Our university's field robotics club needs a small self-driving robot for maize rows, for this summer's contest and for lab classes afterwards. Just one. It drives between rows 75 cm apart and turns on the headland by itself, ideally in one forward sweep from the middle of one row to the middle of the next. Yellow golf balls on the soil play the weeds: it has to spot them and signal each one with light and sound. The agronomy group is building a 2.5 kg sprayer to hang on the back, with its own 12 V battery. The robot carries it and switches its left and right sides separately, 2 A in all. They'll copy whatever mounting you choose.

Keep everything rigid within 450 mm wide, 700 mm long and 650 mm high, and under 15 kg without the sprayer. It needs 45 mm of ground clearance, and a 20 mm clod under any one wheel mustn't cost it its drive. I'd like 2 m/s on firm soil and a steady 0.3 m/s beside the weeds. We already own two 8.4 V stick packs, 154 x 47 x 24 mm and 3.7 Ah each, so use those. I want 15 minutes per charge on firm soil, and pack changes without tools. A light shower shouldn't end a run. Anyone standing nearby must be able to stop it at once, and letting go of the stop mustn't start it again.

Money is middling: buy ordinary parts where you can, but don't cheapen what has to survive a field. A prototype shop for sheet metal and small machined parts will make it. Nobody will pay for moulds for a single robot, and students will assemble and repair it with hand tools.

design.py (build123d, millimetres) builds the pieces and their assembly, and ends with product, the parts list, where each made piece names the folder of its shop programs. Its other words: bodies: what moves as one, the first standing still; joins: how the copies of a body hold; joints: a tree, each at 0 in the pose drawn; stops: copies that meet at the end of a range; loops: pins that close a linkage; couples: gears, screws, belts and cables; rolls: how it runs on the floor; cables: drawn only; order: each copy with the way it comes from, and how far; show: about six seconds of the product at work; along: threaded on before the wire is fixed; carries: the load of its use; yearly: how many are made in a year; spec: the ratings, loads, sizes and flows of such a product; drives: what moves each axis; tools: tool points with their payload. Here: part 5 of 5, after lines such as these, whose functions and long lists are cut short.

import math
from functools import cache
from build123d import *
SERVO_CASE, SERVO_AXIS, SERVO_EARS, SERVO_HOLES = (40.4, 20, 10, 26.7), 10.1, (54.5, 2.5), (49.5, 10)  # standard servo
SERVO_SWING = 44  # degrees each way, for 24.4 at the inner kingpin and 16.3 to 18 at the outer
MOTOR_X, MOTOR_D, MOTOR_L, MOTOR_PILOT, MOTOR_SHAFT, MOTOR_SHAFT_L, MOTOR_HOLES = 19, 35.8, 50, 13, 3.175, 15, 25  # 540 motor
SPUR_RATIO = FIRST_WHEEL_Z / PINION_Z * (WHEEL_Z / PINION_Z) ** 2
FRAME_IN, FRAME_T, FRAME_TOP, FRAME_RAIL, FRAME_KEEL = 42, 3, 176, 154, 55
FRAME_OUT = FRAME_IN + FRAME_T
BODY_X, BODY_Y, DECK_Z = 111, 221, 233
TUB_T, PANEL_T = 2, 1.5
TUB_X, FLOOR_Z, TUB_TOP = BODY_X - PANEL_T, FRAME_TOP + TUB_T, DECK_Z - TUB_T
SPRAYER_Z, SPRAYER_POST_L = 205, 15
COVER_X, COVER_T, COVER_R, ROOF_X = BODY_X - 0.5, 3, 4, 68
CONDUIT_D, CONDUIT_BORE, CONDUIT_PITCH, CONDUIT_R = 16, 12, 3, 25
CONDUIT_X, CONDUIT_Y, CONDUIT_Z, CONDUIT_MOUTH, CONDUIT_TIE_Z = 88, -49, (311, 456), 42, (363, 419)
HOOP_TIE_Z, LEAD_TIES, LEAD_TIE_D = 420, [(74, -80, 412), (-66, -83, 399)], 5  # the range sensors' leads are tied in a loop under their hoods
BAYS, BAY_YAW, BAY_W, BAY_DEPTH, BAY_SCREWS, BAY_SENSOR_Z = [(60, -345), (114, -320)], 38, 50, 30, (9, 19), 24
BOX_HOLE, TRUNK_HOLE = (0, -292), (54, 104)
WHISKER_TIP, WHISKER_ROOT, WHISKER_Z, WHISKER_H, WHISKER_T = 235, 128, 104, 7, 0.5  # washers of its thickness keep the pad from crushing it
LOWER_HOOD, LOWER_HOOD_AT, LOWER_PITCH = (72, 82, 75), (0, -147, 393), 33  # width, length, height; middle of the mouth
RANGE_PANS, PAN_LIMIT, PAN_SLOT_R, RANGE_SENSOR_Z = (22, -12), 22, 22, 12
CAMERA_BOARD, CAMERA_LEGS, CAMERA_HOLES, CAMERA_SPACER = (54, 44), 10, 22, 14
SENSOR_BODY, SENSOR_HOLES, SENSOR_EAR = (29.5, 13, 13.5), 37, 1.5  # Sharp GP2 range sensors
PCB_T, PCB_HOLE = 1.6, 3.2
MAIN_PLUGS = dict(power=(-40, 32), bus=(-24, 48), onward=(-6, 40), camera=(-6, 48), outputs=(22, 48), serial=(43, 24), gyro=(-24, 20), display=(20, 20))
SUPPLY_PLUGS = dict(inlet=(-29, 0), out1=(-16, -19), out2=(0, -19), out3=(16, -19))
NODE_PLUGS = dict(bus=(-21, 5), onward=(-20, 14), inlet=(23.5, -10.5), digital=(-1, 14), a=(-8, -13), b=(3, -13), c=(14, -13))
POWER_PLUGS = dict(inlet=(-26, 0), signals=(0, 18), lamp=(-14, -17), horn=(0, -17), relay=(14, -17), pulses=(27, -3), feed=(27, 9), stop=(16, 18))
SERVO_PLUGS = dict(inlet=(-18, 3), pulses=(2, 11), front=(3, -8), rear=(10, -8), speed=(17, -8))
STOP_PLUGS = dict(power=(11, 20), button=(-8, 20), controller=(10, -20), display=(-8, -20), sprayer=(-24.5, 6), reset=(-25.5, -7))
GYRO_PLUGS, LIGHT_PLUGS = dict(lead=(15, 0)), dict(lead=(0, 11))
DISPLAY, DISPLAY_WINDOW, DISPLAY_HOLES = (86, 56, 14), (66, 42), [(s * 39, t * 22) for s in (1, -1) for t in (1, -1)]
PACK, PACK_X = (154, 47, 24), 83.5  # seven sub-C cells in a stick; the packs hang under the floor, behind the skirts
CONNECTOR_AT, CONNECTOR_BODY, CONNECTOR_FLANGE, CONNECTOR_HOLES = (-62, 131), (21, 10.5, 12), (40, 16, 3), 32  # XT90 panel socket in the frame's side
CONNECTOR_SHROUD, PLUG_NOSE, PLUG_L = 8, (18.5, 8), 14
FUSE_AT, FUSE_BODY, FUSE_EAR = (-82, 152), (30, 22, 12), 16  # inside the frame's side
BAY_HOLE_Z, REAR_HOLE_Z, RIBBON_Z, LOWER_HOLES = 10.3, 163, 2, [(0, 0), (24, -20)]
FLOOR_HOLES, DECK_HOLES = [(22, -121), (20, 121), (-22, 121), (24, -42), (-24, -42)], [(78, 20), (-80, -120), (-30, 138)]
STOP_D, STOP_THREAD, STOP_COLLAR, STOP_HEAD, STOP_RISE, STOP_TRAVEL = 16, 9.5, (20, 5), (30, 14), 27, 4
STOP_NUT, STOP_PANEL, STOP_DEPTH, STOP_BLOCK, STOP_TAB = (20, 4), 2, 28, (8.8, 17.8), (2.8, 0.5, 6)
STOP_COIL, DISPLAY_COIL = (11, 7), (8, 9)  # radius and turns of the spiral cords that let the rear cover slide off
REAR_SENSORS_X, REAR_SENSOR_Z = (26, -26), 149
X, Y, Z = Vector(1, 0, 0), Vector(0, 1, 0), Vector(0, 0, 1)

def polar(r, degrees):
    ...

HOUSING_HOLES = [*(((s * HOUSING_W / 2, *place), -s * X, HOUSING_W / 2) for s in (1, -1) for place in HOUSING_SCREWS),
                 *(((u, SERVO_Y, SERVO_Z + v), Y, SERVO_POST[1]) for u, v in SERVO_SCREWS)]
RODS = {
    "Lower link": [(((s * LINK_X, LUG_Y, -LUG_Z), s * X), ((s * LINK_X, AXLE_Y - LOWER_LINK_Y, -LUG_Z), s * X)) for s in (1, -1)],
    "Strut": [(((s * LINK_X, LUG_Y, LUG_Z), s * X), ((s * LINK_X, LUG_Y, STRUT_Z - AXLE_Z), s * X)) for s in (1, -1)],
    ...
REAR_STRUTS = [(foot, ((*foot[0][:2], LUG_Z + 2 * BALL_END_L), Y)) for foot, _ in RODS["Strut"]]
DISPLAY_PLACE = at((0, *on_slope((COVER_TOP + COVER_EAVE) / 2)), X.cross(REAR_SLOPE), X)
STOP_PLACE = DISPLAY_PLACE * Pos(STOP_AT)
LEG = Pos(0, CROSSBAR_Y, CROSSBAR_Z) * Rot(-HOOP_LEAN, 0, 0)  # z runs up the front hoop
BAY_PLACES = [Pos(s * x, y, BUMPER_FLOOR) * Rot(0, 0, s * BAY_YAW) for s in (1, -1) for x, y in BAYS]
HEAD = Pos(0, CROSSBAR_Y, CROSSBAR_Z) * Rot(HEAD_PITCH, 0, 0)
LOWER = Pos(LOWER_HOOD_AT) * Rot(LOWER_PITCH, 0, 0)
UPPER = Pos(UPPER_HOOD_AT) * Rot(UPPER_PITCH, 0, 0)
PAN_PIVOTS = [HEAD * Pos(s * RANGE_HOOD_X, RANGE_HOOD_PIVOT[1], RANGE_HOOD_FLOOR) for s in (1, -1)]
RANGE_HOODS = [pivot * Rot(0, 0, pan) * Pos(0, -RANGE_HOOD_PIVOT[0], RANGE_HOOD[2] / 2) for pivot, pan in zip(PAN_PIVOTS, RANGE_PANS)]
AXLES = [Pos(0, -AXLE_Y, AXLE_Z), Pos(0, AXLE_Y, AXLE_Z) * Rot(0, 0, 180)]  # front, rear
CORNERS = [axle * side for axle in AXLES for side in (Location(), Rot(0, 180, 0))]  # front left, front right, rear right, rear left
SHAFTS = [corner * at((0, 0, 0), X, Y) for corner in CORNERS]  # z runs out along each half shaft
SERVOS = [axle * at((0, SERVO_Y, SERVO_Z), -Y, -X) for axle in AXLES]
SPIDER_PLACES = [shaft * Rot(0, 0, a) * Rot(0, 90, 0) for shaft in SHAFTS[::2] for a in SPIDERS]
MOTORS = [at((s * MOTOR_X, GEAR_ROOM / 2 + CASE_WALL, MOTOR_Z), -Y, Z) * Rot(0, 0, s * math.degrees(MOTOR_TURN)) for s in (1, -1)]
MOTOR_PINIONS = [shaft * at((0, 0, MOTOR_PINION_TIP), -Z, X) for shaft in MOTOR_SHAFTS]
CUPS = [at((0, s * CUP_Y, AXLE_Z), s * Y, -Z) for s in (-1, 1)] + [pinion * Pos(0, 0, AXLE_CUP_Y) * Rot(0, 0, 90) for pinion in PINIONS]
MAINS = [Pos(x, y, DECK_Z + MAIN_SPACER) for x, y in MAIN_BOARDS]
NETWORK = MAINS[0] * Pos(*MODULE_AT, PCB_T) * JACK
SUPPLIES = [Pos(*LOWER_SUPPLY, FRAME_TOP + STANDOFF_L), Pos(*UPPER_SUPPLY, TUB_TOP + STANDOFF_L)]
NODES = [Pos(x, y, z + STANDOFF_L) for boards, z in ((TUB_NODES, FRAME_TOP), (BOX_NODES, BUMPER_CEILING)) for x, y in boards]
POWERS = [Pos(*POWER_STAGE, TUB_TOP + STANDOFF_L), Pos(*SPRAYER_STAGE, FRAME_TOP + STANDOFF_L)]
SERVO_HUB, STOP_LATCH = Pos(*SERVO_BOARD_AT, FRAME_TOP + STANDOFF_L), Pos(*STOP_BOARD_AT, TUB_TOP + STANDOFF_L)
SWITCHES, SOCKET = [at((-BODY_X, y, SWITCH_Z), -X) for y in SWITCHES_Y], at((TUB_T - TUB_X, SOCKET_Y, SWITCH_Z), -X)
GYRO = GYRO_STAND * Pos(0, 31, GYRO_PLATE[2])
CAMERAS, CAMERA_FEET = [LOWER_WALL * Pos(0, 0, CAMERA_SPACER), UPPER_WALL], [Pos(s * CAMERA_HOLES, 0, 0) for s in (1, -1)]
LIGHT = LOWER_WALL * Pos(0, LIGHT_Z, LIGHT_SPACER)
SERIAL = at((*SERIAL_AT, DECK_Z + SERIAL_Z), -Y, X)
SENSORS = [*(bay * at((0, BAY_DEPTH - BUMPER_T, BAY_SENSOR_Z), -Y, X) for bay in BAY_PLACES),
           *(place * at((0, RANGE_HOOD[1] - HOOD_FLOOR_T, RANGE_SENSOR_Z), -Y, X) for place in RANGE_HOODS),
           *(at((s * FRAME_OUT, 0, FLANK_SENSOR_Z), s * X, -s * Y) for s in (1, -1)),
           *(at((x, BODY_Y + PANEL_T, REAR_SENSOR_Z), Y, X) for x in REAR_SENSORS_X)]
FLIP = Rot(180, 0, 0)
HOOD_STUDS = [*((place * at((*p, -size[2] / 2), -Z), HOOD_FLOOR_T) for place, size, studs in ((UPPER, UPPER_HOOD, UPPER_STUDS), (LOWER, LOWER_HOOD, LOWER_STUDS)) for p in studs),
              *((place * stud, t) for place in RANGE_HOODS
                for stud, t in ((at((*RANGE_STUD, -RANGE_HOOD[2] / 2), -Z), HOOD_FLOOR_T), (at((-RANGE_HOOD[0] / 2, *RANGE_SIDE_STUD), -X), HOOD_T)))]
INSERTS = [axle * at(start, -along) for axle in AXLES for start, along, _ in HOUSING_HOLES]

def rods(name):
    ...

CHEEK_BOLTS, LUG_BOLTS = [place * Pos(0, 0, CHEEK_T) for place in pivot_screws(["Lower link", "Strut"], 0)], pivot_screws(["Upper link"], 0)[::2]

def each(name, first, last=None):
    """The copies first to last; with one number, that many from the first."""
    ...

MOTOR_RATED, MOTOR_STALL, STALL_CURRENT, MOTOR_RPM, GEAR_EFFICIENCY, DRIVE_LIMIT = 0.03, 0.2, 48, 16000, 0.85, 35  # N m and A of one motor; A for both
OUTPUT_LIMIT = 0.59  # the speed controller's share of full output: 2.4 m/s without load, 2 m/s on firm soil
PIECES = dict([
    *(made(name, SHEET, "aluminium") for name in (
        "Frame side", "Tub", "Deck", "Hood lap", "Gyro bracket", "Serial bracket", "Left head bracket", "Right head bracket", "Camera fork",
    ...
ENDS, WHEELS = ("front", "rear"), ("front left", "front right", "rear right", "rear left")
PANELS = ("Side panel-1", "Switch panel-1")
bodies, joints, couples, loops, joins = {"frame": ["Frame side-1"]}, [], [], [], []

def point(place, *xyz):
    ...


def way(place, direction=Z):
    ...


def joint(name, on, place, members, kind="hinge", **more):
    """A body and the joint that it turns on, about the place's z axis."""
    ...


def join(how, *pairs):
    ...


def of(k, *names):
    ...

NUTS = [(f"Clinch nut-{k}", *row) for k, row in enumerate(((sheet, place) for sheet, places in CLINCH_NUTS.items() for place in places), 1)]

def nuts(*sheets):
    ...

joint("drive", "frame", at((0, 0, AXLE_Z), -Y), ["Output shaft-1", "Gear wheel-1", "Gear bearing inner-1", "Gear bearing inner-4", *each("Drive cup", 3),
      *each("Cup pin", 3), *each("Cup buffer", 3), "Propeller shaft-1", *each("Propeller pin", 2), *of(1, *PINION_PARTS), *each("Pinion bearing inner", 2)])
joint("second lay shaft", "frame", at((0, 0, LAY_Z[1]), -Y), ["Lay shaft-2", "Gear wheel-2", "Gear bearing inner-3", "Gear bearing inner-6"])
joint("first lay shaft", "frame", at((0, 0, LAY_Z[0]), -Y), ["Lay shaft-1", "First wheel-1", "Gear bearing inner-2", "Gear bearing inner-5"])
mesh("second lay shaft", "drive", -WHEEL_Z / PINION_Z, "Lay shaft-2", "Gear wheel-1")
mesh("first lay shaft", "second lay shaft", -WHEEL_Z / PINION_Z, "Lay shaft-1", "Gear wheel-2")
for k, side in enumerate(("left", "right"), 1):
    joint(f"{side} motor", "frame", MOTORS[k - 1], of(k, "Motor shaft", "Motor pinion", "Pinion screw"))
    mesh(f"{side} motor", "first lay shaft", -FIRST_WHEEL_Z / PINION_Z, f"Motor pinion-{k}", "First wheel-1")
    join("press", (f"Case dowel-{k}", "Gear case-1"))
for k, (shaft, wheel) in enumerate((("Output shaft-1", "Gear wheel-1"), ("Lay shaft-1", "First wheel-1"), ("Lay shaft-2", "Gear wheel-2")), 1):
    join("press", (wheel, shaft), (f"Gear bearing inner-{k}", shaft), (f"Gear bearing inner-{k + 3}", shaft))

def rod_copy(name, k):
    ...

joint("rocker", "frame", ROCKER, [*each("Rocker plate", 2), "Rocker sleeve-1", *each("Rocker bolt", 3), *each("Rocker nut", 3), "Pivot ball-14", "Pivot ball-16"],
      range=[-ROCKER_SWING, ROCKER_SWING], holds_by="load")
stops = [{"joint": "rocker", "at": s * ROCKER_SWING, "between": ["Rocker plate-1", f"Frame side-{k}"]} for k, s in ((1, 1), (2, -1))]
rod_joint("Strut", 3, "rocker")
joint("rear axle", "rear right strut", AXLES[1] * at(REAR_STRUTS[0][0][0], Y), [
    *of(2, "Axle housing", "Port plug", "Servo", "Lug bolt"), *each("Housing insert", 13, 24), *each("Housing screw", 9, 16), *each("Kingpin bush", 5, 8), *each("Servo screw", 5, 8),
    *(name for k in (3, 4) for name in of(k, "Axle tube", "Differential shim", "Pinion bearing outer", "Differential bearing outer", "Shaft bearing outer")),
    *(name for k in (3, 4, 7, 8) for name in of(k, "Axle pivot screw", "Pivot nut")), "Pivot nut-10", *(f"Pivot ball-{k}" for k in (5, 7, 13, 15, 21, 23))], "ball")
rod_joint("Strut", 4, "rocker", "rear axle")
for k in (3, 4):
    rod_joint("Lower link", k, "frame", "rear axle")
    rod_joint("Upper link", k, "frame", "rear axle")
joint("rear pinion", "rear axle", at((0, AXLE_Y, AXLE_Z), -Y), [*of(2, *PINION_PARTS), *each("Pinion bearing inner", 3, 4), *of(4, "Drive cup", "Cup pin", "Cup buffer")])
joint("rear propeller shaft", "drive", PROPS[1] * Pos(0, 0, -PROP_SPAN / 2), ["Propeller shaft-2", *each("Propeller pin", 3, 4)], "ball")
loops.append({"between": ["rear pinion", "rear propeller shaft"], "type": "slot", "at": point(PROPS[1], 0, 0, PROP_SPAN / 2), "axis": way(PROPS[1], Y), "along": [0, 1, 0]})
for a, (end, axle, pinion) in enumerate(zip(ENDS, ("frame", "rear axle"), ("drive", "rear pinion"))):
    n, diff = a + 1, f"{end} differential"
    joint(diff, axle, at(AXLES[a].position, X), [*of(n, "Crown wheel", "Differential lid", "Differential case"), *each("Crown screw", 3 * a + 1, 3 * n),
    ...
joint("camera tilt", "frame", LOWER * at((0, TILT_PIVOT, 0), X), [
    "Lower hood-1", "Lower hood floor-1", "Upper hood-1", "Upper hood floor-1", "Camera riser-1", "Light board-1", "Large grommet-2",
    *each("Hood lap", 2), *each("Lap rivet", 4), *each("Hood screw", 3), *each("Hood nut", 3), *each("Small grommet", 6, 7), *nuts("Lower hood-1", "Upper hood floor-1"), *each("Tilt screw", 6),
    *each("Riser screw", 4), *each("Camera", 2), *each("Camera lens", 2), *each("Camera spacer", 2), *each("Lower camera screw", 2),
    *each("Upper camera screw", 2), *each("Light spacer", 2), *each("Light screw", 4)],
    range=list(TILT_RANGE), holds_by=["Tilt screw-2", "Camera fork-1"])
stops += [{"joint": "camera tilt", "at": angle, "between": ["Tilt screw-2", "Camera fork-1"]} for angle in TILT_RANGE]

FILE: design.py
for k, (side, pan) in enumerate(zip(("left", "right"), RANGE_PANS), 1):
    shelf, reach = f"Sensor shelf-{k}", [-PAN_LIMIT - pan, PAN_LIMIT - pan]
    joint(f"{side} sensor pan", "frame", PAN_PIVOTS[k - 1], [*of(k, "Range hood", "Range hood floor"), *each("Pan screw", 2 * k - 1, 2 * k), *each("Pan washer", 2 * k - 1, 2 * k),
          *each("Hood screw", 2 + 2 * k, 3 + 2 * k), *each("Hood nut", 2 + 2 * k, 3 + 2 * k),
          f"Range sensor-{4 + k}", *each("Sensor screw", 7 + 2 * k, 8 + 2 * k), *nuts(f"Range hood floor-{k}")], range=reach, holds_by=[f"Pan washer-{2 * k}", shelf])
    stops += [{"joint": f"{side} sensor pan", "at": angle, "between": [f"Pan screw-{2 * k}", shelf]} for angle in reach]
    join("weld", of(k, "Range hood", "Range hood floor"), *((arch, PANELS[k - 1]) for arch in of(k, "Front arch", "Rear arch")),
         (f"Hoop weld-{k}", "Front hoop-1"), (f"Hoop weld-{k}", "Rear hoop-1"))  # TIG stitches
    join("glue", of(k, "Battery pad", "Battery tray"))  # double-sided tape
    join("tie", *((strap, held) for strap in each("Battery strap", 2 * k - 1, 2 * k) for held in of(k, "Battery", "Battery tray")))
    join("glue", *(of(1, f"{end} cover roof", f"{end} cover {side}") for end in ("Front", "Rear")), ("Box lid-1", f"Box front-{k}"), ("Box lid-1", f"Box end-{k}"),
         ("Box front-1", f"Box end-{k}"), ("Box front-2", f"Box end-{k}"))  # acrylic cement
    join("glue", (f"Whisker-{k}", "Bumper floor-1"))  # its root is stuck on, and the pad keeps it from peeling
    join("solder", of(k, "Controller module", "Main board"))  # only two pin strips are soldered in; the module plugs onto them
    join("tie", (f"Hoop tie-{k}", "Front hoop-1"))
joint("stop button", "frame", STOP_PLACE * Pos(0, 0, STOP_RISE) * FLIP, ["Stop button-1"], "slide", range=[0, STOP_TRAVEL], holds_by=of(1, "Stop button", "Stop button body"))
join("press", of(1, "Rocker bush", "Rocker bar"))
join("weld", ("Front hoop-1", "Rear hoop-1"), ("Lower hood-1", "Lower hood floor-1"), ("Upper hood-1", "Upper hood floor-1"))  # TIG stitches
join("press", *((nut, "Tub-1") for nut in [*each("Tub nut", 16), "Plate nut-1"]), *((nut, sheet) for nut, sheet, _ in NUTS),
     *zip(each("Standoff", 34), ["Tub-1"] * 18 + ["Deck-1"] * 12 + ["Bumper top-1"] * 4))
join("snap", *zip(each("Grommet", 8), ["Tub-1"] * 5 + ["Deck-1"] * 3), *zip(each("Large grommet", 2), ["Bumper top-1", "Upper hood floor-1"]),
     *zip(each("Small grommet", 8), [*each("Sensor bay", 4), "Bumper floor-1", "Lower hood floor-1", "Lower hood floor-1", "Rear plate-1"]),
     ("Network plug-1", "Controller module-1"))
ON_FLOOR = of(1, "Speed controller", "Servo regulator", "Relay", "Coil fuse", "Brake relay", "Brake resistor")
join("glue", *((name, "Tub-1") for name in ON_FLOOR), ("Flash lamp-1", "Deck-1"), ("Horn-1", "Deck-1"),
     ("Gyro board-1", "Gyro plate-1"))  # stuck on with double-sided tape, which peels off
join("glue", ("Seam lap-1", "Front cover roof-1"))  # acrylic cement
join("tie", *((tie, held) for tie in of(1, "Conduit tie", "Upper conduit tie") for held in of(1, "Conduit", "Rear hoop")))


# ---------------------------------------------------------------- order of assembly
def put(names, source=None, travel=30, **more):
    return {"put": [names] if isinstance(names, str) else names, **({"from": [round(v, 5) for v in source], "travel": travel} if source is not None else {}), **more}


def group(name, *steps):
    return {"group": name, "steps": list(steps)}


def bearing(name, *numbers):
    return [f"{name} bearing {part}-{k}" for k in numbers for part in ("inner", "outer")]


def both_sides(name, count, travel=30, first=1):
    """Copies that go in from the left, and as many from the right."""
    return [put(each(name, first + k * count, first + (k + 1) * count - 1), s * X, travel) for k, s in enumerate((1, -1))]


def insert_steps(k):
    """An axle housing, with its inserts melted in."""
    mouths = list(enumerate(INSERTS, 1))[(k - 1) * len(HOUSING_HOLES):k * len(HOUSING_HOLES)]
    join("press", *((f"Housing insert-{n}", f"Axle housing-{k}") for n, _ in mouths))  # knurled, and pushed in hot
    return [put(f"Axle housing-{k}"), *(put(f"Housing insert-{n}", way(mouth), 8) for n, mouth in mouths)]


def nut_steps(piece):
    """A sheet piece, with its clinch nuts pressed in from each side."""
    sources = {}
    for nut, sheet, place in NUTS:
        if sheet == piece:
            sources.setdefault(tuple(round(v, 4) for v in way(place)), []).append(nut)
    return [put(piece), *(put(names, source, 6) for source, names in sources.items())]


def rod_group(name, k):
    """A rod with its two ball ends screwed on."""
    first, along = 8 * list(RODS).index(name) + 2 * k - 1, Vector(way(rods(name)[k - 1]))
    return group(f"{name} {k}".lower(), put(rod_copy(name, k)), *(put(of(first + e, "Ball end", "Pivot ball"), along * s, 12) for e, s in enumerate((-1, 1))))


def axle_steps(a):
    n, end, x, y = a + 1, ENDS[a], Vector(way(AXLES[a], X)), Vector(way(AXLES[a], Y))
    corners = ((2 * a + 1, x), (2 * n, -x))
    aside = [group(
        f"{end} differential", put(f"Differential case-{n}"), put(f"Side gear-{2 * n}", x), put(each("Spider gear", 3 * a + 1, 3 * n), x),
        *(put(f"Spider pin-{k}", way(SPIDER_PLACES[k - 1]), 15) for k in range(3 * a + 1, 3 * n + 1)), put(f"Side gear-{2 * a + 1}", x),
        put(f"Differential lid-{n}", x), put(f"Crown wheel-{n}", x), put(each("Crown screw", 3 * a + 1, 3 * n), x, 10),
        *(put(bearing("Differential", k), out, 10) for k, out in corners)),
        group(f"{end} pinion shaft", put(f"Pinion shaft-{n}"), put(bearing("Pinion", 2 * n), y, 18))]
    # The pinion, its shim and its near bearing go in and come out through the port
    steps = [*insert_steps(n), put(f"@{end} pinion shaft", y, 40),
             *(put(part, -y, 70) for part in (bearing("Pinion", 2 * a + 1), *of(n, "Pinion shim", "Bevel pinion", "Toe screw"))), put(f"Drive cup-{2 + n}", y, 12),
             put(f"Cup pin-{2 + n}", way(CUPS[1 + n], X), 15), put(f"Cup buffer-{2 + n}", y, 16), put(f"@{end} differential", x, 45), put(f"Port plug-{n}", -y, 6)]
    for k, out in corners:
        name = WHEELS[k - 1]
        aside += [group(f"{name} shaft", put(f"Half shaft-{k}"), put(bearing("Shaft", k), -out, 75), put(f"Joint barrel-{k}", y, 15),
                        put(f"Stub axle-{k}", out, 15), put(f"Joint pin-{k}", Z, 20)),
                  group(f"{name} tube", put(f"Axle tube-{k}"), put(f"Differential shim-{k}", -out, 8),
                        *(put(f"Kingpin bush-{2 * k - e}", way(CORNERS[k - 1], s * Z), 8) for e, s in ((1, 1), (0, -1)))),
                  group(f"{name} knuckle", put(f"Knuckle-{k}"), put(bearing("Wheel", 2 * k - 1), -out, 25), put(f"Bearing spacer-{k}", out, 30), put(bearing("Wheel", 2 * k), out, 10)),
                  rod_group("Tie rod", k)]
        steps += [put(f"@{name} tube", out, 30), put(each("Housing screw", 4 * k - 3, 4 * k), out, 18),
                  put(f"@{name} shaft", out, 90), put(f"@{name} knuckle", out, 75), put(f"Kingpin-{2 * k - 1}", way(CORNERS[k - 1]), 20),
                  put(f"Kingpin-{2 * k}", way(CORNERS[k - 1], -Z), 20), put(f"Drive pin-{k}", Z, 15)]
    aside.append(group(f"{end} linkage", put(f"Servo saver-{n}"), *(put(part, out, 20) for k, out in ((2 * a + 1, y), (2 * n, -y))
                                                                    for part in (f"Saver spacer-{k}", f"@tie rod {k}", f"Saver bolt-{k}"))))
    steps += [put(of(n, "Servo", "Servo output"), Z, 25), put(each("Servo screw", 4 * a + 1, 4 * n), -y, 15), put(f"@{end} linkage", -y, 30),
              put(f"Saver screw-{n}", -y, 12), put(each("Arm screw", 2 * a + 1, 2 * n), Z, 25)]
    return [*aside, group(f"{end} axle", *steps)]


def link_steps(name, *path):
    """Four links go in along that path in their axle's frame, and are screwed to the frame and bolted to the axle. The rear struts came with the rocker."""
    steps, first = [], 4 * list(RODS).index(name)
    for k, out in enumerate((X, -X, -X, X), 1):
        axle, n = AXLES[(k - 1) // 2], first + k
        if name != "Strut" or k < 3:
            steps += [rod_group(name, k), put(f"@{name.lower()} {k}", path=[way(axle, move) for move in path]),
                      put(f"Frame pivot screw-{n - len(REAR_STRUTS) * (name == 'Upper link')}", out, 22)]
        if name != "Upper link":
            steps += [put(f"Axle pivot screw-{n}", out, 27), put(f"Pivot nut-{n}", path=[list(out * -6), way(axle, Y * 15)])]
        elif k % 2 == 0:
            steps += [put(f"Lug bolt-{k // 2}", -out, 52), put(f"Pivot nut-{len(CHEEK_BOLTS) + k // 2}", out, 8)]
    return steps


def sensor_steps(k):
    out = way(SENSORS[k - 1])
    if k > 8:
        return [put(f"Range sensor-{k}", out, 15), *(put(each(f"Rear sensor {name}", 2 * k - 17, 2 * k - 16), s * Y, 10) for name, s in (("screw", 1), ("nut", -1)))]
    return [put(f"Range sensor-{k}", out, 50 if k < 7 else 15), put(each("Sensor screw", 2 * k - 1, 2 * k), out, 8)]


def hood_stud_steps(*numbers):
    return [put(f"Hood {name}-{k}", way(HOOD_STUDS[k - 1][0], out), travel) for k in numbers for name, out, travel in (("screw", Z, 10), ("nut", -Z, 8))]


def board_steps(boards, first, last):
    return [put(boards, Z, 60), put(each("Board screw", first, last), Z, 60)]


def camera_steps(k, place, screw):
    return [put(f"Camera-{k}", way(place, -Y), 90), put(each(screw, 2), way(place, Y), 22), put(f"Camera lens-{k}", way(place, -Y), 45)]


order = [
    *(group(name, put(shaft), put(wheel, source, 30), put(bearing("Gear", k), -Y, 20), put(bearing("Gear", k + 3), Y, 20)) for k, name, shaft, wheel, source in (
        (1, "output", "Output shaft-1", "Gear wheel-1", Y), (2, "first lay shaft", "Lay shaft-1", "First wheel-1", Y),
        (3, "second lay shaft", "Lay shaft-2", "Gear wheel-2", -Y))),
    *(group(f"motor {k}", put(of(k, "Motor", "Motor shaft")), put(f"Motor pinion-{k}", -Y, 12), put(f"Pinion screw-{k}", way(place, X), 6))
      for k, place in enumerate(MOTOR_PINIONS, 1)),
    group("gearbox", put("Gear case-1"), put(each("Case dowel", 2), Y, 10), put("@second lay shaft", Y), put("@first lay shaft", Y), put("@output", Y, 40),
          put("Motor plate-1", Y), put(each("Case screw", 4), Y, 20), put("Drive cup-1", -Y, 12), put("Drive cup-2", Y, 12), put(each("Cup pin", 2), -Z, 15),
          put("Cup buffer-1", -Y, 16), put("Cup buffer-2", Y, 16), put("@motor 1", Y, 20), put("@motor 2", Y, 20), put(each("Motor screw", 4), -Y, 35)),
    *(group(f"frame side {k}", put(f"Frame side-{k}"), put(f"Battery connector-{k}", s * X, 20), put(each("Connector screw", 2 * k - 1, 2 * k), s * X, 10),
            put(fuse, -s * X, 10), put(f"Fuse screw-{k}", -s * X, 10)) for k, s, fuse in ((1, 1, "Drive fuse-1"), (2, -1, "Logic fuse-1"))),
    *(group(f"propeller shaft {k}", put(f"Propeller shaft-{k}"), put(each("Propeller pin", 2 * k - 1, 2 * k), X, 15)) for k in (1, 2)),
    *axle_steps(0), *axle_steps(1), rod_group("Strut", 3), rod_group("Strut", 4),
    group("rocker bar", put("Rocker bar-1"), put("Rocker bush-1", -Y, 10)),
    group("rocker", put("Rocker plate-1"), put(each("Rocker bolt", 3), -Y, 25), put("Rocker sleeve-1", Y, 22), put("Rocker washer-1", Y, 22), put("@rocker bar", Y, 22),
          put("Rocker washer-2", Y, 22), put("@strut 3", Y, 22), put("@strut 4", Y, 22), put("Rocker plate-2", Y, 12), put(each("Rocker nut", 3), Y, 8)),
    put("@frame side 2"), put(each("Cross bar", 6), X), put(each("Frame screw", 7, 12), -X, 12), put("@gearbox", X), put(each("Gearbox screw", 3, 4), -X, 12),
    put("@rocker", X), put("Rocker bar screw-2", -X, 12),
    put("@frame side 1", X), put(each("Frame screw", 6), X, 12), put(each("Gearbox screw", 2), X, 12), put("Rocker bar screw-1", X, 12), put("@propeller shaft 1", -Y, 15),
    put("@propeller shaft 2", Y, 15),
    *(put(f"@{end} axle", path=[[0, s * 11, 0], [0, 0, -100]]) for end, s in zip(ENDS, (-1, 1))),
    put("Link spacer-1", Z, 70), put("Link spacer-2", Y, 45), *link_steps("Upper link", Y * 5, Z * -8, Y * 5, Z * -80),
    put(["Frame spacer-1", "Frame spacer-3"], -Z, 20), put("Frame spacer-2", Z, 20),
    *link_steps("Lower link", Z * -30), *link_steps("Strut", Z * 30), *sensor_steps(7), *sensor_steps(8),
    *(group(f"{side} panel", put(PANELS[k - 1]), put(of(k, "Front arch", "Rear arch"), s * X, 10)) for k, (side, s) in enumerate((("left", 1), ("right", -1)), 1)),
    group("tub", *nut_steps("Tub-1"), put(each("Tub nut", 6), -X, 10), put(each("Tub nut", 7, 12), X, 10), put(each("Tub nut", 13, 16), -Y, 10),
          put("Plate nut-1", Y, 10), put(each("Standoff", 18), -Z, 10), put("Sprayer socket-1", X, 15), put("Socket nut-1", -X, 12),
          put(each("Grommet", 5), Z, 60), put("@left panel", X), put("@right panel", -X), *both_sides("Panel screw", 2, 10), put("Front plate-1", -Y),
          put("Plate screw-1", -Y, 10),
          put("Rear plate-1", Y), put("Small grommet-8", Y, 8), put(each("Sprayer post", 4), Y, 10), put([*each("Main switch", 2), "Reset button-1"], -X),
          put(each("Switch nut", 3), X, 25), put(each("Deck post", 4), Z, 15), put(each("Post nut", 4), -Z, 10),
          put(each("Battery tray", 2), -Z, 90), put(each("Tray screw", 4), -Z, 25), put(each("Battery pad", 2), -Z, 90)),
    put("@tub", Z, 120), put(each("Tub screw", 8), Z, 60), *sensor_steps(9), *sensor_steps(10),
    put(ON_FLOOR, Z, 60), *board_steps(["Supply board-1", "Power board-2", "Servo board-1", *each("Node board", 4)], 1, 18),
    group("bridge", *nut_steps("Gyro bracket-1"), put("Wireless bridge-1", -Z), put(each("Gyro foot screw", 2), Z, 20), put("Gyro plate-1", -Y),
          put(each("Gyro screw", 2), -Y, 10), put("Gyro board-1", -Y), put(each("Bridge case screw", 3), -Y, 10)),
    group("deck", *nut_steps("Deck-1"), put(each("Standoff", 19, 30), -Z, 10), put(each("Grommet", 6, 8), Z, 20), put(each("Deck stud", 3), -Z, 12),
          put(each("Deck nut", 3), Z, 10), put(each("Bridge spacer", 4), Z, 20),
          put("@bridge", Z), put(each("Bridge screw", 4), -Z)),
    put("@deck", Z), *board_steps(["Supply board-2", "Power board-1", "Stop board-1"], 19, 30),
    *(group(f"controller {k}", put(f"Main board-{k}"), put(f"Controller module-{k}", Z, 10)) for k in (1, 2)),
    put(each("Main spacer", 8), Z), put("@controller 1", Z), put("@controller 2", Z), put(each("Main screw", 8), Z), put("Network plug-1", -X, 16),
    group("serial plug", put("Serial bracket-1"), put("Serial plug-1", -Y, 15), put(each("Serial screw", 2), -Y, 10), put(each("Serial nut", 2), Y, 10)),
    put("@serial plug", Z), put(each("Serial foot screw", 2), Z), put(["Flash lamp-1", "Horn-1"], Z), put(each("Deck screw", 4), Z, 10),
    group("hoops", put("Rear hoop-1"), put("Front hoop-1", -Y, 40), put(each("Hoop weld", 2), -Z, 15), *both_sides("Hoop sleeve", 4, 18)),
    put("@hoops", -Y, 300), *both_sides("Hoop screw", 4),
    put([*of(1, "Conduit tie", "Upper conduit tie"), *each("Hoop tie", 2)], in_place="tied"), put("Conduit-1", Z, 60),
    group("upper camera", *nut_steps("Upper hood floor-1"), put("Upper hood-1", way(UPPER), 60), put("Large grommet-2", way(UPPER, Y), 8),
          *camera_steps(2, UPPER, "Upper camera screw"), *hood_stud_steps(1, 2)),
    group("light sensor", put("Light board-1"), put(each("Light spacer", 2), way(LOWER, Y), 10), put(each("Light screw", 3, 4), way(LOWER, -Y), 10)),
    group("cameras", *nut_steps("Lower hood-1"), put(each("Hood lap", 2), way(LOWER), 10), put(each("Lap rivet", 4), way(LOWER), 6),
          put("Lower hood floor-1", way(LOWER, Y), 90), put(each("Small grommet", 6, 7), way(LOWER, Y), 8),
          put(each("Camera spacer", 2), way(LOWER, -Y), 90), *camera_steps(1, LOWER, "Lower camera screw"),
          put("@light sensor", way(LOWER, -Y), 90), put(each("Light screw", 2), way(LOWER, Y), 10), *hood_stud_steps(3),
          put("Camera riser-1", way(LOWER)), put(each("Riser screw", 2), way(LOWER), 10), put("@upper camera", way(UPPER, -Y)),
          put(each("Riser screw", 3, 4), way(UPPER, Y), 10)),
    *(group(f"range hood {k}", *nut_steps(f"Range hood floor-{k}"), put(f"Range hood-{k}", way(HEAD), 50), *hood_stud_steps(2 + 2 * k, 3 + 2 * k),
            *sensor_steps(4 + k)) for k in (1, 2)),
    group("head", put("Crossbar-1"), put("Left head bracket-1", X), put("Right head bracket-1", -X), *both_sides("Crossbar screw", 1, 12),
          put("Camera fork-1", way(HEAD, -Z)), put(each("Head screw", 2), way(HEAD, -Z), 12), put(each("Sensor shelf", 2), way(HEAD, -Y)),
          put(each("Head screw", 3, 4), way(HEAD, -Y), 12), put("@cameras", way(HEAD, -Y), 60), *both_sides("Tilt screw", 3, 8)),
    put("@head", way(LEG, -Y), 60), put(each("Leg screw", 4), way(LEG, -Y), 25),
    *(put(each("Leg nut", k, k + 1), path=[way(LEG, Y * 6), [s * 30, 0, 0]]) for k, s in ((1, 1), (3, -1))),
    put("@range hood 1", way(HEAD), 30), put("@range hood 2", way(HEAD), 30), put(each("Pan washer", 4), way(HEAD, -Z), 8),
    put(each("Pan screw", 4), way(HEAD, -Z), 8), put(each("Lead tie", 2), in_place="tied"),
    group("bumper floor", *nut_steps("Bumper floor-1"), put("Small grommet-5", Y, 8)),
    put("Ground sensor-1", -Z, 70), put("@bumper floor", -Y), put(each("Nose screw", 4) + each("Ground sensor screw", 2), -Y, 20),
    put(each("Whisker", 2) + each("Pad washer", 4), -Y, 10), put(each("Whisker pad", 2), -Y, 10), put(each("Pad screw", 4), -Y, 10),
    *(step for k, bay in enumerate(BAY_PLACES, 1) for step in (
        group(f"bay {k}", *nut_steps(f"Sensor bay-{k}"), put(f"Small grommet-{k}", way(bay, Y), 6), *sensor_steps(k)), put(f"@bay {k}", Z, 35))),
    put(each("Bay screw", 8), -Z, 8), put(each("Bumper post", 3), Z, 35), put(each("Post screw", 3), -Z, 10),
    group("bumper top", put("Bumper top-1"), put(each("Standoff", 31, 34), -Z, 10), put("Large grommet-1", Z, 8),
          put(each("Box post", 2), Z), put(each("Box screw", 2), -Z, 10)),
    put("@bumper top", Z), put(each("Post screw", 4, 5), Z, 10), *board_steps(each("Node board", 5, 6), 31, 34),
    group("box", put("Box lid-1"), put(each("Box front", 2), -Z), put(each("Box end", 2), -Z, 40)), put("@box", Z, 40), put(each("Box screw", 3, 4), Z, 10),
    # Covers and packs go on last, and so come off with nothing else removed.
    # The rear cover's two spiral cords are plugged into the stop board while the cover stands behind the body, at the start of its slide
    group("front cover", put("Front cover roof-1"), put("Front cover left-1", X), put("Front cover right-1", -X), put("Seam lap-1", -Z, 10)),

    group("rear cover", put("Rear cover roof-1"), put("Rear cover left-1", X), put("Rear cover right-1", -X), put("Display-1", way(DISPLAY_PLACE, -Z)),
          put(each("Display screw", 4), way(DISPLAY_PLACE), 10), put(of(1, "Stop button body", "Stop button"), way(STOP_PLACE), 15),
          *(put(part, way(STOP_PLACE, -Z), 15) for part in of(1, "Stop button nut", "Stop contacts"))),
    put("@front cover", -Y, 180), put("@rear cover", Y, 280), *both_sides("Cover screw", 4, 10),
]
for k, shaft in enumerate(SHAFTS, 1):
    out = way(shaft)
    order += [group(f"{WHEELS[k - 1]} wheel", put(f"Rim-{k}"), put(of(k, "Tyre", "Tyre foam"), way(shaft, -Z), 110)),
              put(f"Hub-{k}", out), put(f"@{WHEELS[k - 1]} wheel", out, 60), put(f"Wheel washer-{k}", out, 80), put(f"Wheel nut-{k}", out, 80)]
# A pack goes in from the side, under the skirt and between the tyres, and up into its tray, while the robot stands on its wheels
for k, s in ((1, 1), (2, -1)):
    order += [put(f"Battery-{k}", path=[[0, 0, -80], [s * 140, 0, 0]]), put(each("Battery strap", 2 * k - 1, 2 * k), in_place="tied"), put(f"Battery plug-{k}", s * X, 20)]


# ---------------------------------------------------------------- electrics
# Drive rail, 8.4 V from Battery-1, 10 A running on firm soil (40 A fuse, 4 mm2 wire, plug and relay good for 120 A): plug, fuse, relay contact,
#   speed controller, both motors in parallel. The speed controller measures their current and holds it to 35 A, under the fuse, which is 51 N of pull;
#   by the heat that it reckons from that current it folds back to their rated 14 A, 21 N.
#   The motors' blue leads pass the brake relay. When that drops, it takes them off the speed controller and puts them on the
#   brake resistor, whose other end is on the yellow side: 24 A at 2.4 m/s, which is 48 N of braking.
# Stop circuit, 8.4 V 0.5 A from the drive fuse, through a 1 A fuse of its own and Main switch-2 to Power board-1 and the stop board. There each of two
#   relays holds itself through one of the stop button's contacts. The first feeds the coils of power relay and brake relay, which Power board-1's transistor switches together, and
#   closes the sprayer rail. The second feeds the optocouplers: without pulses the speed controller stops, even if the power relay sticks.
#   Both drop when the button is pressed or the supply fails, and stay off when it is twisted free, until Reset button-1 is pressed.
#   An optocoupler reports the first to the main controller's STOP input, by the display's lead; a broken lead reads as a stop. The controller then
#   drops the power relay, tells the weed controller over the bus, and waits to be started from the display.
# Servo rail, 6 V 6 A from the servo regulator, which has its plus from the relay and its minus from the speed controller's terminal.
#   The servo board hands it to both steering servos, with their pulses and the speed controller's. These come from the main
#   controller through Power board-1's optocouplers; the two grounds are not joined.
# Logic rail, 8.4 V 2.5 A from Battery-2 through its plug, its 5 A fuse and Main switch-1: both supply boards, flash lamp and horn.
# Upper supply board, 3 x 5 V 1 A: main controller (lower camera, gyroscope, display, serial plug), weed controller
#   (upper camera, light sensor), wireless bridge.
# Lower supply board, 3 x 5 V 1 A: one output feeds the six nodes and their sensors, by node 2's inlet and the bus lead; two are spare.
# The CAN bus is one line, in and out at each board: weed controller, nodes 4, 3, 1 and 2, main controller, nodes 5 and 6. Node 1 reads the hoop's
#   range sensors, node 2 the ground sensor's counts by clock and data, node 3 the flanks, node 4 the rear, nodes 5 and 6 the bumper and the whiskers.
#   Each of these boards has a TVS array on both bus lines, at the socket.
# Sprayer rail, 12 V 2 A from the sprayer's own battery, on pins 1 and 2 of its socket. The weed controller switches the left pump and valve
#   (pin 3) and the right ones (pin 4) to the minus, through the two stages of Power board-2 that serve lamp and horn on the other copy.
#   Their only way back to pin 2 is through the stop board.
# Plugs on the power board: lamp and horn JST PH 2, feed PH 3, pulses PH 5, stop board PH 6, signals PH 7, relay XA 2.
#   On the stop board: reset PH 2, controller PH 5, power board PH 6, display XA 4, stop button XA 5, sprayer VH 2.
#   On the main board the bus has PH 4 and the camera XH 4.
# Both controllers sit on the same board, as do all nodes and both power stages, so some of their headers stay empty.
# The packs are unplugged and charged off the robot.
# A lead of several cores is drawn as one cable, and the plug on a board's header is left out
cables = []


def cable(d, colour, *route):
    """A lead along its points. A point that moves stands as (body, point)."""
    route = [p if isinstance(p[0], str) else ("frame", p) for p in route]
    points = [Vector(p) for _, p in route]
    ways = [(b - a).normalized() for a, b in zip(points, points[1:])]
    ways = [ways[0], *((a + b).normalized() for a, b in zip(ways, ways[1:])), ways[-1]]
    cables.append({"d": d, "finish": f"{colour} plastic",
                   "through": [[body, [round(v, 1) for v in p], [round(v, 3) for v in w]] for (body, _), p, w in zip(route, points, ways)]})


def three_wires(d, colours, route):
    """Three wires side by side."""
    route = [p if isinstance(p[0], str) else ("frame", p) for p in route]
    for colour, shift in zip(colours, (-0.7 * d, 0, 0.7 * d)):
        cable(d, colour, *((body, list(Vector(p) + Vector(shift * (0 < k < len(route) - 1), shift, 0))) for k, (body, p) in enumerate(route)))


def servo_lead(*route):
    three_wires(1.2, ("brown", "red", "orange"), route)


def sensor_lead(*route):
    three_wires(1, ("black", "red", "yellow"), route)


def spiral(x, ys, z, coil):
    """The turns of a spiral cord that lies along y; they start and end at its underside."""
    r, steps = coil[0], 6 * coil[1]
    return [(x + u, ys[0] + (ys[1] - ys[0]) * k / steps, z + v) for k in range(steps + 1) for u, v in [polar(r, 60 * k - 90)]]


def plug(board, plugs, name, rise=9):
    """The first two points of a lead that leaves a board's plug."""
    return [point(board, *plugs[name], PCB_T + z) for z in (0, rise)]


def back(points):
    return points[::-1]


def through(hole, z, turn, r=3.5):
    """Up through a grommet, beside the other leads in it."""
    return [[hole[0] + polar(r, turn)[0], hole[1] + polar(r, turn)[1], z + dz] for dz in (-7, 6)]


def conduit(turn, r=3.6):
    """From the sensor head's end of the conduit down to its end under the cover."""
    (u, v), x, z = polar(r, turn), CONDUIT_X - CONDUIT_R, CONDUIT_Z[1] - CONDUIT_R
    bend = [(x + polar(CONDUIT_R + u, a)[0], CONDUIT_Y + v, z + polar(CONDUIT_R + u, a)[1]) for a in (90, 60, 30, 0)]
    return [(CONDUIT_MOUTH - 6, *bend[0][1:]), (CONDUIT_MOUTH + 6, *bend[0][1:]), *bend, *((*bend[-1][:2], h) for h in (z - 15, CONDUIT_Z[0] + 10, CONDUIT_Z[0] - 5))]


def sensor(k, body="frame"):
    return [(body, point(SENSORS[k - 1], 0, -SENSOR_BODY[1] / 2 - 4 - drop, 3.5)) for drop in (0, 2)]


def riding(place, *points):
    return [("camera tilt", point(place, *p)) for p in points]


def node(k, name, rise=9):
    return plug(NODES[k - 1], NODE_PLUGS, name, rise)


def main(k, name):
    return plug(MAINS[k - 1], MAIN_PLUGS, name, 12)


def supply(k, name):
    return plug(SUPPLIES[k - 1], SUPPLY_PLUGS, name, 12)


def power(k, name):
    return plug(POWERS[k - 1], POWER_PLUGS, name, 12)


def servo_board(name):
    return plug(SERVO_HUB, SERVO_PLUGS, name, 14)


def stop_board(name):
    return plug(STOP_LATCH, STOP_PLUGS, name, 14)


def switch(k, pin):
    return [point(SWITCHES[k - 1], 0, 2.5 * pin, z) for z in (-24, -30)]


def sprayer(turn):
    return [point(SOCKET, *polar(2.7, turn), z) for z in (-14, -10)]


NOSE_HOLE, MOTOR_HOLE, TAIL_HOLE, DRIVE_HOLE, LOGIC_HOLE = FLOOR_HOLES
LEFT_HOLE, RIGHT_HOLE, SPRAYER_HOLE = DECK_HOLES


def pack_leads(s, d, hole, plus, minus):
    """From a pack to its plug, and from the socket up through the floor; the plus passes the fuse."""
    (y, z), end, fuse_x = CONNECTOR_AT, -PACK[0] / 2, s * (FRAME_IN - FUSE_BODY[2] / 2)
    outside, inside = s * (FRAME_OUT + CONNECTOR_FLANGE[2] + CONNECTOR_SHROUD + PLUG_L), s * (FRAME_OUT - CONNECTOR_BODY[2])
    cable(d, "red", (s * 76, end, 153), (s * 76, -87, 149), (s * 82, -90, 137), (s * 87, -80, z), (s * 81, y - 6.5, z), (outside, y - 5.5, z))
    cable(d, "black", (s * 91, end, 153), (s * 92, -86, 149), (s * 97, -82, 138), (s * 96, -66, z + 1), (s * 85, y + 5, z), (outside, y + 5.5, z))
    cable(d, "red", (inside, y - 5.5, z), (s * 24, -72, z), (s * 19, -92, 137), (s * 23, -108, 147), (s * 33, -107, FUSE_AT[1]), (fuse_x, FUSE_AT[0] - FUSE_BODY[0] / 2, FUSE_AT[1]))
    cable(d, "red", (fuse_x, FUSE_AT[0] + FUSE_BODY[0] / 2, FUSE_AT[1]), (s * 35, -56, 153), (s * 29, -45, 160), *through(hole, FLOOR_Z, 90 - s * 90, 2.5), *plus)
    cable(d, "black", (inside, y + 5.5, z), (s * 24, -54, z + 3), (s * 21, -45, 148), *through(hole, FLOOR_Z, 90 + s * 90, 2.5), *minus)


# Drive circuit
pack_leads(1, 3.5, DRIVE_HOLE, [(30, -34, 200), (39, 0, 218), (40, 60, 222), (42, 120, 214), (38, 154, 205), (28, 167, 195), (18, 168, 194)],
           [(23, -32, 201), (34, 2, 218), (35, 50, 222), (52, 84, 208), (72, 98, 193), (74, 112, 188)])
cable(3.5, "red", (18, 152, 188), (35, 152, 188), (56, 150, 188))
for k, (motor, t) in enumerate((motor, t) for motor in MOTORS for t in (1, -1)):
    x, y, hole = 47.5 - 2.5 * k, 116 + 2 * k, through(MOTOR_HOLE, FLOOR_Z, (315, 45, 225, 135)[k], 3)
    tab, lead = (point(motor, t * 11.8, 0, -MOTOR_L - z) for z in (5, 20))
    if t > 0:  # from the speed controller
        start = [(56, y, 189), (46, y, 192), (33, y, 198 + k), (hole[1][0] + 1.5, hole[1][1], 191)]
    else:  # from the brake relay
        start = [(x, 174, 192), (x, 164, 194), (x - 1, 152, 195), (x - 11, 134 + k, 196), (hole[1][0] + 2.5, hole[1][1] + 3.5, 191)]
    cable(2.8, "yellow" if t > 0 else "blue", *start, *back(hole),
          (hole[0][0] * (1 if k < 2 else 0.4), hole[0][1] - 9, 148 + 6 * t), lead, tab)
# Brake: speed controller to relay, relay to resistor, resistor to the yellow side, and the coil beside the power relay's
cable(3.5, "blue", (60, 158, 187), (58, 166, 189), (56, 174, 190))
cable(2.8, "blue", (54, 202, 188), (56, 208, 188), (67, 211, 187), (78, 206, 186), (80, 196, 185))
cable(2.8, "yellow", (80, 168, 185), (78, 163, 186), (76, 158, 187))
cable(2.4, "grey", (18, 174, 204), (26, 178, 203), (34, 184, 198))
cable(3.5, "red", (18, 174, 185), (25, 182, 183), (19, 193, 181), (8, 194, 180.5))
cable(1.6, "red", (-8, 194, 180.5), (-18, 193, 186), (-36, 176, 210), (-60, 126, 212), *back(switch(2, 1)))
cable(1.6, "red", *switch(2, -1), (-50, 100, 220), (10, 50, 227), (50, 28, 227), (72, 21, 221), *through(LEFT_HOLE, DECK_Z, 0, 0), (82, 32, 260), (92, 66, 268),
      *back(power(1, "feed")))
cable(2.4, "grey", (-4, 142, 198), (-2, 125, 208), (8, 84, 216), (50, 34, 212), (70, 20, 214), *through(LEFT_HOLE, DECK_Z, 180), (76, 27, 254), (80, 43, 260),
      *back(power(1, "relay")))
cable(3, "red", (-18, 150, 188), (-25, 143, 192), (-35, 131, 188), (-44, 125, 185))
cable(3, "black", (68, 112, 188), (62, 103, 187), (40, 100, 185), (0, 100, 184), (-26, 102, 185), (-37, 111, 185), (-44, 113, 185))
cable(3.5, "red", (-66, 107, 185), (-62, 92, 190), (-44, 80, 206), (-26, 77, 208), *back(servo_board("inlet")))
cable(2.4, "grey", *power(1, "pulses"), (95, 55, 264), (90, 34, 258), *back(through(LEFT_HOLE, DECK_Z, 55)), (78, 36, 214), (44, 72, 212), (12, 86, 208), *back(servo_board("pulses")))
servo_lead(*servo_board("speed"), (26, 72, 205), (46, 94, 198), (59, 104, 192), (61, 112, 189))
servo_lead(*servo_board("rear"), (4, 76, 209), (-14, 102, 204), (-24, 117, 194), *back(through(TAIL_HOLE, FLOOR_Z, 180)), (-18, 128, 150), (12, 140, 140), (24, 156, 131),
           ("rear axle", (19, 168, 127)), ("rear axle", point(SERVOS[1], SERVO_AXIS, 0, -22.7)))
servo_lead(*servo_board("front"), (2, 52, 214), (0, -20, 218), (8, -90, 210), (17, -112, 196), *back(through(NOSE_HOLE, FLOOR_Z, 150)),
           (12, -126, 150), (-12, -140, 140), (-24, -156, 131), (-19, -168, 127), point(SERVOS[0], SERVO_AXIS, 0, -22.7))
# Stop circuit. The stop button's cord is 630 long and the display's 550; with the rear cover slid right off they span 400 and 390
cable(3, "grey", *stop_board("power"), (52, 44, 267), (72, 68, 272), (80, 84, 266), *back(power(1, "stop")))
cable(3.5, "grey", *stop_board("button"), (29, 38, 270), (42, 43, 285), *spiral(62, (50, 120), 301, STOP_COIL), (70, 134, 284), (58, 146, 266), (40, 147, 259), (28, 147, 261),
      point(STOP_PLACE, 0, 0, -STOP_DEPTH - 12), point(STOP_PLACE, 0, 0, -STOP_DEPTH - 5))
cable(2, "yellow", *stop_board("reset"), (5, 18, 264), (4, 60, 258), (6, 110, 252), (-8, 131, 253), (-23, 136, 250), *back(through(SPRAYER_HOLE, DECK_Z, 270)), (-40, 134, 214),
      (-66, 138, 209), *back(switch(3, 0)))
# Logic circuit
pack_leads(-1, 2, LOGIC_HOLE, [(-30, -34, 200), (-40, 0, 218), (-50, 56, 218), (-70, 80, 210), *back(switch(1, -1))], [(-23, -32, 200), (-30, 4, 214), *back(supply(1, "inlet"))])
cable(2, "red", *switch(1, 1), (-64, 84, 214), (-38, 52, 214), *back(supply(1, "inlet")))
cable(3, "red", *supply(1, "inlet"), (-18, 26, 211), (30, 18, 210), (66, 14, 211), *through(LEFT_HOLE, DECK_Z, 270), (66, 22, 258), (30, 60, 270),
      (22, 116, 268), (28, 142, 258), *back(supply(2, "inlet")))
cable(2.4, "red", *supply(2, "inlet"), (32, 135, 260), (32, 88, 264), *back(power(1, "inlet")))
cable(2.4, "red", *supply(2, "out1"), (38, 118, 272), (14, 40, 292), (-50, -40, 300), (-68, -80, 304), (-62, -108, 286), (-46, -121, 270), *back(main(1, "power")))
cable(2.4, "red", *supply(2, "out2"), (50, 124, 272), (-20, 114, 280), (-78, 100, 274), *back(main(2, "power")))
cable(2.4, "black", *supply(2, "out3"), (74, 118, 270), (50, 40, 274), (32, 5, 266), (30, -14, 264))
cable(2, "orange", *power(1, "lamp"), (44, 66, 264), (16, 124, 256), (8, 146, 244), (2, 155, 237))
cable(2, "blue", *power(1, "horn"), (58, 68, 268), (14, 128, 262), (-26, 146, 250), (-49.5, 154.5, 239))
# Sprayer
cable(3, "grey", *main(2, "outputs"), (-29, 122, 264), (-32, 134, 256), *back(through(SPRAYER_HOLE, DECK_Z, 180, 3)), (-38, 150, 216), (-58, 180, 208), *back(power(2, "signals")))
for turn, shift, end in ((10, -2, [(-70, 161, 213), *sprayer(315)]), (80, 2, [(-78, 165, 209), *back(power(2, "inlet"))])):  # the minus, to the stop board and back
    cable(1.6, "black", *([x, y + shift, z] for x, y, z in stop_board("sprayer")), (10 + shift / 2, 34, 263), (10 + shift / 2, 70, 256), (10 + shift / 2, 114, 251),
          (-6, 136 + shift, 251), (-21, 140 + shift, 248), *back(through(SPRAYER_HOLE, DECK_Z, turn)), (-36, 154 + shift, 217), *end)
cable(1.6, "red", *power(2, "inlet"), (-85, 170, 203), (-86, 168, 210), *sprayer(45))
cable(1.6, "orange", *power(2, "lamp"), (-83, 158, 205), *sprayer(225))
cable(1.6, "blue", *power(2, "horn"), (-76, 160, 209), *sprayer(135))
# CAN bus, with the nodes' 5 V
cable(2.4, "red", *supply(1, "out1"), (-24, 0, 206), (-44, -10, 204), *back(node(2, "inlet")))
cable(3, "grey", *main(2, "bus"), (-82, 106, 271), (-92, 80, 276), (-97, 40, 275), (-97, -20, 267), (-96, -90, 258), (-88, -114, 254),
      *back(through(RIGHT_HOLE, DECK_Z, 160, 3)), (-90, -104, 212), (-99, 20, 212), (-96, 46, 205), *back(node(4, "bus")))
for a, b in ((4, 3), (3, 1), (1, 2), (5, 6)):
    start, end = node(a, "onward"), node(b, "bus")
    cable(3, "grey", *start, *(list(Vector(start[1]) * (1 - f) + Vector(end[1]) * f + Z * 11) for f in (0.2, 0.8)), *back(end))
cable(3, "grey", *node(2, "onward"), (-88, 2, 208), (-82, -40, 212), (-78, -104, 212), *through(RIGHT_HOLE, DECK_Z, 40, 3), (-74, -116, 256), (-56, -114, 270), (-34, -110, 270),
      *back(main(1, "bus")))
cable(3, "grey", *main(1, "onward"), (-16, -120, 268), (-36, -128, 274), (-62, -128, 270), (-77, -125, 256), *back(through(RIGHT_HOLE, DECK_Z, 280, 3)), (-68, -124, 213),
      (-20, -126, 208), (16, -125, 206), (25, -122, 196), *back(through(NOSE_HOLE, FLOOR_Z, 0)), (31, -128, 152), (43, -152, 147), (53, -185, 140),
      (54, -218, 125), (54, -250, 107), (TRUNK_HOLE[0], -267, TRUNK_HOLE[1]), (TRUNK_HOLE[0] - 1, -278, TRUNK_HOLE[1]), (40, -293, 104), (14, -296, 106),
      (2, -292, 116), (1, -292, 127), (3, -298, 146), (6, -310, 148), *back(node(5, "bus")))
# Range sensors, whiskers and ground sensor
for k, (bay, board, name) in enumerate(zip(BAY_PLACES, (5, 5, 6, 6), "abab"), 1):
    s, outer, end = (1 if k < 3 else -1), k % 2 == 0, node(board, name)
    sensor_lead(sensor(k)[0], *(point(bay, x, BAY_DEPTH + y, BAY_HOLE_Z + z) for x, y, z in ((-2, -8, -3), (-3, -5, -4), (-1, -2.5, -1), (0, 4, 0))),
                *([(s * 70, -290, 96), (s * 36, -297, 95)] if outer else [(s * 26, -308, 99)]),
                (s * 10, -297 + 3 * outer, 104), (s * 3.5, -294.5 + 3.5 * outer, 116), (s * 3.5, -294.5 + 3.5 * outer, 127), (s * 10, -302, 146), (end[1][0], -324, 148), *back(end))
for s, board in ((1, 5), (-1, 6)):
    end = node(board, "c")
    cable(1.4, "red", (s * WHISKER_ROOT, -275.3, WHISKER_Z), (s * 118, -277, 105), (s * 90, -279, 112), (s * 40, -279.5, 113), (s * 14, -282, 111),
          (s * 2.5, -287.5, 117), (s * 2.5, -287.5, 127), (s * 10, -296, 149), (end[1][0], -322, 151), *back(end))
cable(3, "black", (-8, -239, 114), (-10, -233, 119), (-22, -223, 127), (-28, -208, 135), (-30, -190, 146), (-20, -160, 151), (0, -136, 155), (19, -126, 161),
      *through(NOSE_HOLE, FLOOR_Z, 250), (12, -116, 200), (-10, -70, 212), (-60, -14, 210), (-72, 8, 204), *back(node(2, "digital")))
for k, s, name, hole in ((7, 1, "a", (MOTOR_HOLE, 0, 0)), (8, -1, "b", (TAIL_HOLE, 270, 3.5))):
    up = through(hole[0], FLOOR_Z, *hole[1:])
    cable(1.6, "orange", *sensor(k), (s * 50, 6, 108), (s * 51, 34, 119), (s * 50, 80, 124), (s * 46, 106, 132), (s * 30, 117, 146), (up[0][0], up[0][1], 161), *up,
          (s * 18, 110, 204), (50 - 20 * (s < 0), 56, 208), *back(node(3, name)))
for k, name, turn in ((9, "a", 30), (10, "b", 100)):
    s, x = (1 if k == 9 else -1), REAR_SENSORS_X[k - 9]
    cable(1.6, "orange", *sensor(k), (x - s * 6, 229, 169), (s * 9, 234, 168), (s * 2, 232, 164), (s * 1.2, 226, REAR_HOLE_Z), (s * 1.2, 216, REAR_HOLE_Z),
          (-8, 196, 158), (-8 + s, 168, 150), (-8 + s, 145, 144), (-15 + s, 128, 147), (-19, 122, 158), *through(TAIL_HOLE, FLOOR_Z, turn), (-30, 114, 204), (-66, 54, 208), *back(node(4, name)))
# Sensor head
sensor_lead(*sensor(5, "left sensor pan"), ("left sensor pan", point(RANGE_HOODS[0], -8, 45, -8)), ("left sensor pan", point(RANGE_HOODS[0], -16, 54, -13)),
            (76, -86, 428), (86, -82, 420), (86, -80, 413), (80, -80, 412), LEAD_TIES[0], (68, -80, 412), (63, -80, 407), (66, -79, 402), (69, -76, 406), (62, -71, 404),
            (50, -66, 401), (30, -48, 426), (26, -47, 448), *conduit(180), (90, -34, 282), (84, 4, 258),
            *back(through(LEFT_HOLE, DECK_Z, 320)), (76, 8, 212), *back(node(1, "a")))
sensor_lead(*sensor(6, "right sensor pan"), ("right sensor pan", point(RANGE_HOODS[1], 8, 45, -8)), ("right sensor pan", point(RANGE_HOODS[1], 14, 54, -14)),
            (-66, -88, 423), (-70, -88, 404), (-72, -87, 393), (-77, -85, 390), (-77, -83, 397), (-71, -83, 399), LEAD_TIES[1], (-61, -82, 398), (-50, -69, 387), (-30, -52, 392),
            (0, -42, 424), (20, -44, 449), *conduit(120), (92, -30, 282), (87, 8, 260),
            *back(through(LEFT_HOLE, DECK_Z, 5)), (82, 8, 212), *back(node(1, "b")))
cable(3, "black", *riding(CAMERAS[0], (0, 0, 3), (0, 0, -8), (0, 0, -CAMERA_SPACER - 8)), (8, -52, 449), (20, -51, 454), *conduit(0, 0), (84, -66, 292),
      (60, -100, 288), (10, -110, 282), (-5, -108, 268), *back(main(1, "camera")))
cable(1.6, "red", *riding(LIGHT, (*LIGHT_PLUGS["lead"], 0), (2, 10, -6), (14, 3, -10), (24, -8, -15), (26, -11, -28), (24, -6, -42), (24, -4, -49), (24, -4, -56)),
      (22, -44, 436), (24, -48, 451), *conduit(235, 2.6), (84, -30, 292), (20, 50, 298), (-50, 82, 280), (-70, 85, 270), *back(main(2, "gyro")))
for k in range(6):  # the upper camera's ribbon
    w = 1.3 * (k - 2.5)
    cable(1.3, "ivory", *riding(CAMERAS[1], (0, RIBBON_Z + w, 3), (0, RIBBON_Z + w, -7), (-10, w - 6, -13)),
          *riding(Location(), (w - 21, -132, 500), (w / 2 - 31, -128, 484 + w), (-41, -127, 483 + w)),
          (-49, -121, 490 + w), (-56, -110, 492 + w), (-61, -94, 489 + w), (-52, -70, 485 + w), (-24, -56, 481 + w), (4, -47, 466 + w),
          *conduit(300 + 22 * k, 4.4), (86, -36 + w, 294), (40, 30 + w, 304), (-36, 100 + w, 284), (-54, 112, 270), *back(main(2, "camera")))
for k in range(12):  # the wide ribbon joins the two cameras; it is rolled up where it passes their grommets
    w, (u, v) = 1.27 * (k - 5.5), polar(3, 30 * k)
    cable(1.2, "white", *riding(CAMERAS[1], (u, RIBBON_Z + v, 3), (u, RIBBON_Z + v, -6), (w / 2 - 12, 2, -14)),
          *riding(Location(), (w - 31, -132, 516), (w - 35, -120, 508), (w - 35, -110, 492)),
          *riding(LOWER, (w - 26, LOWER_HOOD[1] + 4, 40), (w - 17, LOWER_HOOD[1] + 4, 18)), *riding(CAMERAS[0], (u, v, -CAMERA_SPACER - 7), (u, v, -8), (u, v, 3)))
# Deck
cable(1.6, "red", point(GYRO, *GYRO_PLUGS["lead"], PCB_T), point(GYRO, 17, -2, 10), (-3, -104, 292), (-8, -122, 278), (-22, -134, 266), *back(main(1, "gyro")))
cable(3, "light blue", point(NETWORK, 0, -6.5, 11), point(NETWORK, 0, -14, 12), (-63, -156, 238), (-48, -150, 236), (-10, -141, 236), (30, -131, 236),
      (60, -122, 237), (78, -104, 244), (82, -78, 256), (70, -56, 261), (50, -54, 262))
cable(2.4, "grey", *main(1, "outputs"), (26, -104, 278), (42, -80, 289), (58, 20, 286), (66, 74, 268), *back(power(1, "signals")))
cable(2.4, "black", *main(1, "serial"), (50, -134, 266), (66, -146, 258), (71, -162, 248), point(SERIAL, 0, 0, -6))
cable(2.4, "white", *main(1, "display"), (20, -128, 276), (26, -90, 294), (38, -34, 292), (43, -8, 274), *back(stop_board("controller")))
cable(2.4, "white", *stop_board("display"), (20, -3, 280), (10, 0, 304), *spiral(16, (6, 78), 324, DISPLAY_COIL), (22, 84, 311), point(DISPLAY_PLACE, 16, 0, -COVER_T - DISPLAY[2] - 12),
      point(DISPLAY_PLACE, 16, 0, -COVER_T - DISPLAY[2]))

product = {
    "name": "Field robot", "yearly": 1, "pieces": PIECES,
    "bodies": bodies, "joins": joins, "joints": joints, "stops": stops, "loops": loops, "couples": couples,
    "rolls": {"along": [0, -1, 0], "wheels": [[f"{name} wheel", f"Tyre-{k}"] for k, name in enumerate(WHEELS, 1)], "driven_by": "front left wheel"},
    "drives": [  # both motors turn the first wheel, and the torques are their sum; "by" names only one of them
        {"joint": "drive", "by": ["Motor-1", "Motor shaft-1"], "rated": round(2 * MOTOR_RATED * SPUR_RATIO * GEAR_EFFICIENCY, 2),
         "peak": round(MOTOR_STALL * DRIVE_LIMIT / STALL_CURRENT * SPUR_RATIO * GEAR_EFFICIENCY, 1), "speed": round(6 * MOTOR_RPM * OUTPUT_LIMIT / SPUR_RATIO), "brake": False},  # the brake resistor slows the motors, but holds nothing at rest
        *({"joint": f"{end} steering", "by": of(k, "Servo", "Servo output"), "rated": 0.7, "peak": 2, "speed": 375, "brake": False} for k, end in enumerate(ENDS, 1))],
    "tools": [{"on": "Rear plate-1", "at": [0, BODY_Y + PANEL_T + SPRAYER_POST_L, SPRAYER_Z], "payload_kg": 2.5}],  # the add-on sprayer, with its own battery; its ballast is counted here too
    "carries": [{"on": each("Sprayer post", 4), "newtons": 25}],
    "cables": cables, "order": order,
    "show": [{"move": {"drive": 900, "rocker": 0}, "seconds": 1.5, "steady": True},
             {"move": {"drive": 1500, "rocker": 0, "front steering": SERVO_SWING, "rear steering": -SERVO_SWING}, "seconds": 1.2},
             {"move": {"drive": 2400, "rocker": 0, "front steering": -SERVO_SWING, "rear steering": SERVO_SWING}, "seconds": 1.6},
             {"move": {"drive": 2880, "rocker": 0, "front steering": 0, "rear steering": 0}, "seconds": 1},
             {"move": {"rocker": 0, "camera tilt": -12, "left sensor pan": -25, "right sensor pan": 20}, "seconds": 1}],
    "spec": {"grams": 10500, "volts": 8.4},
}
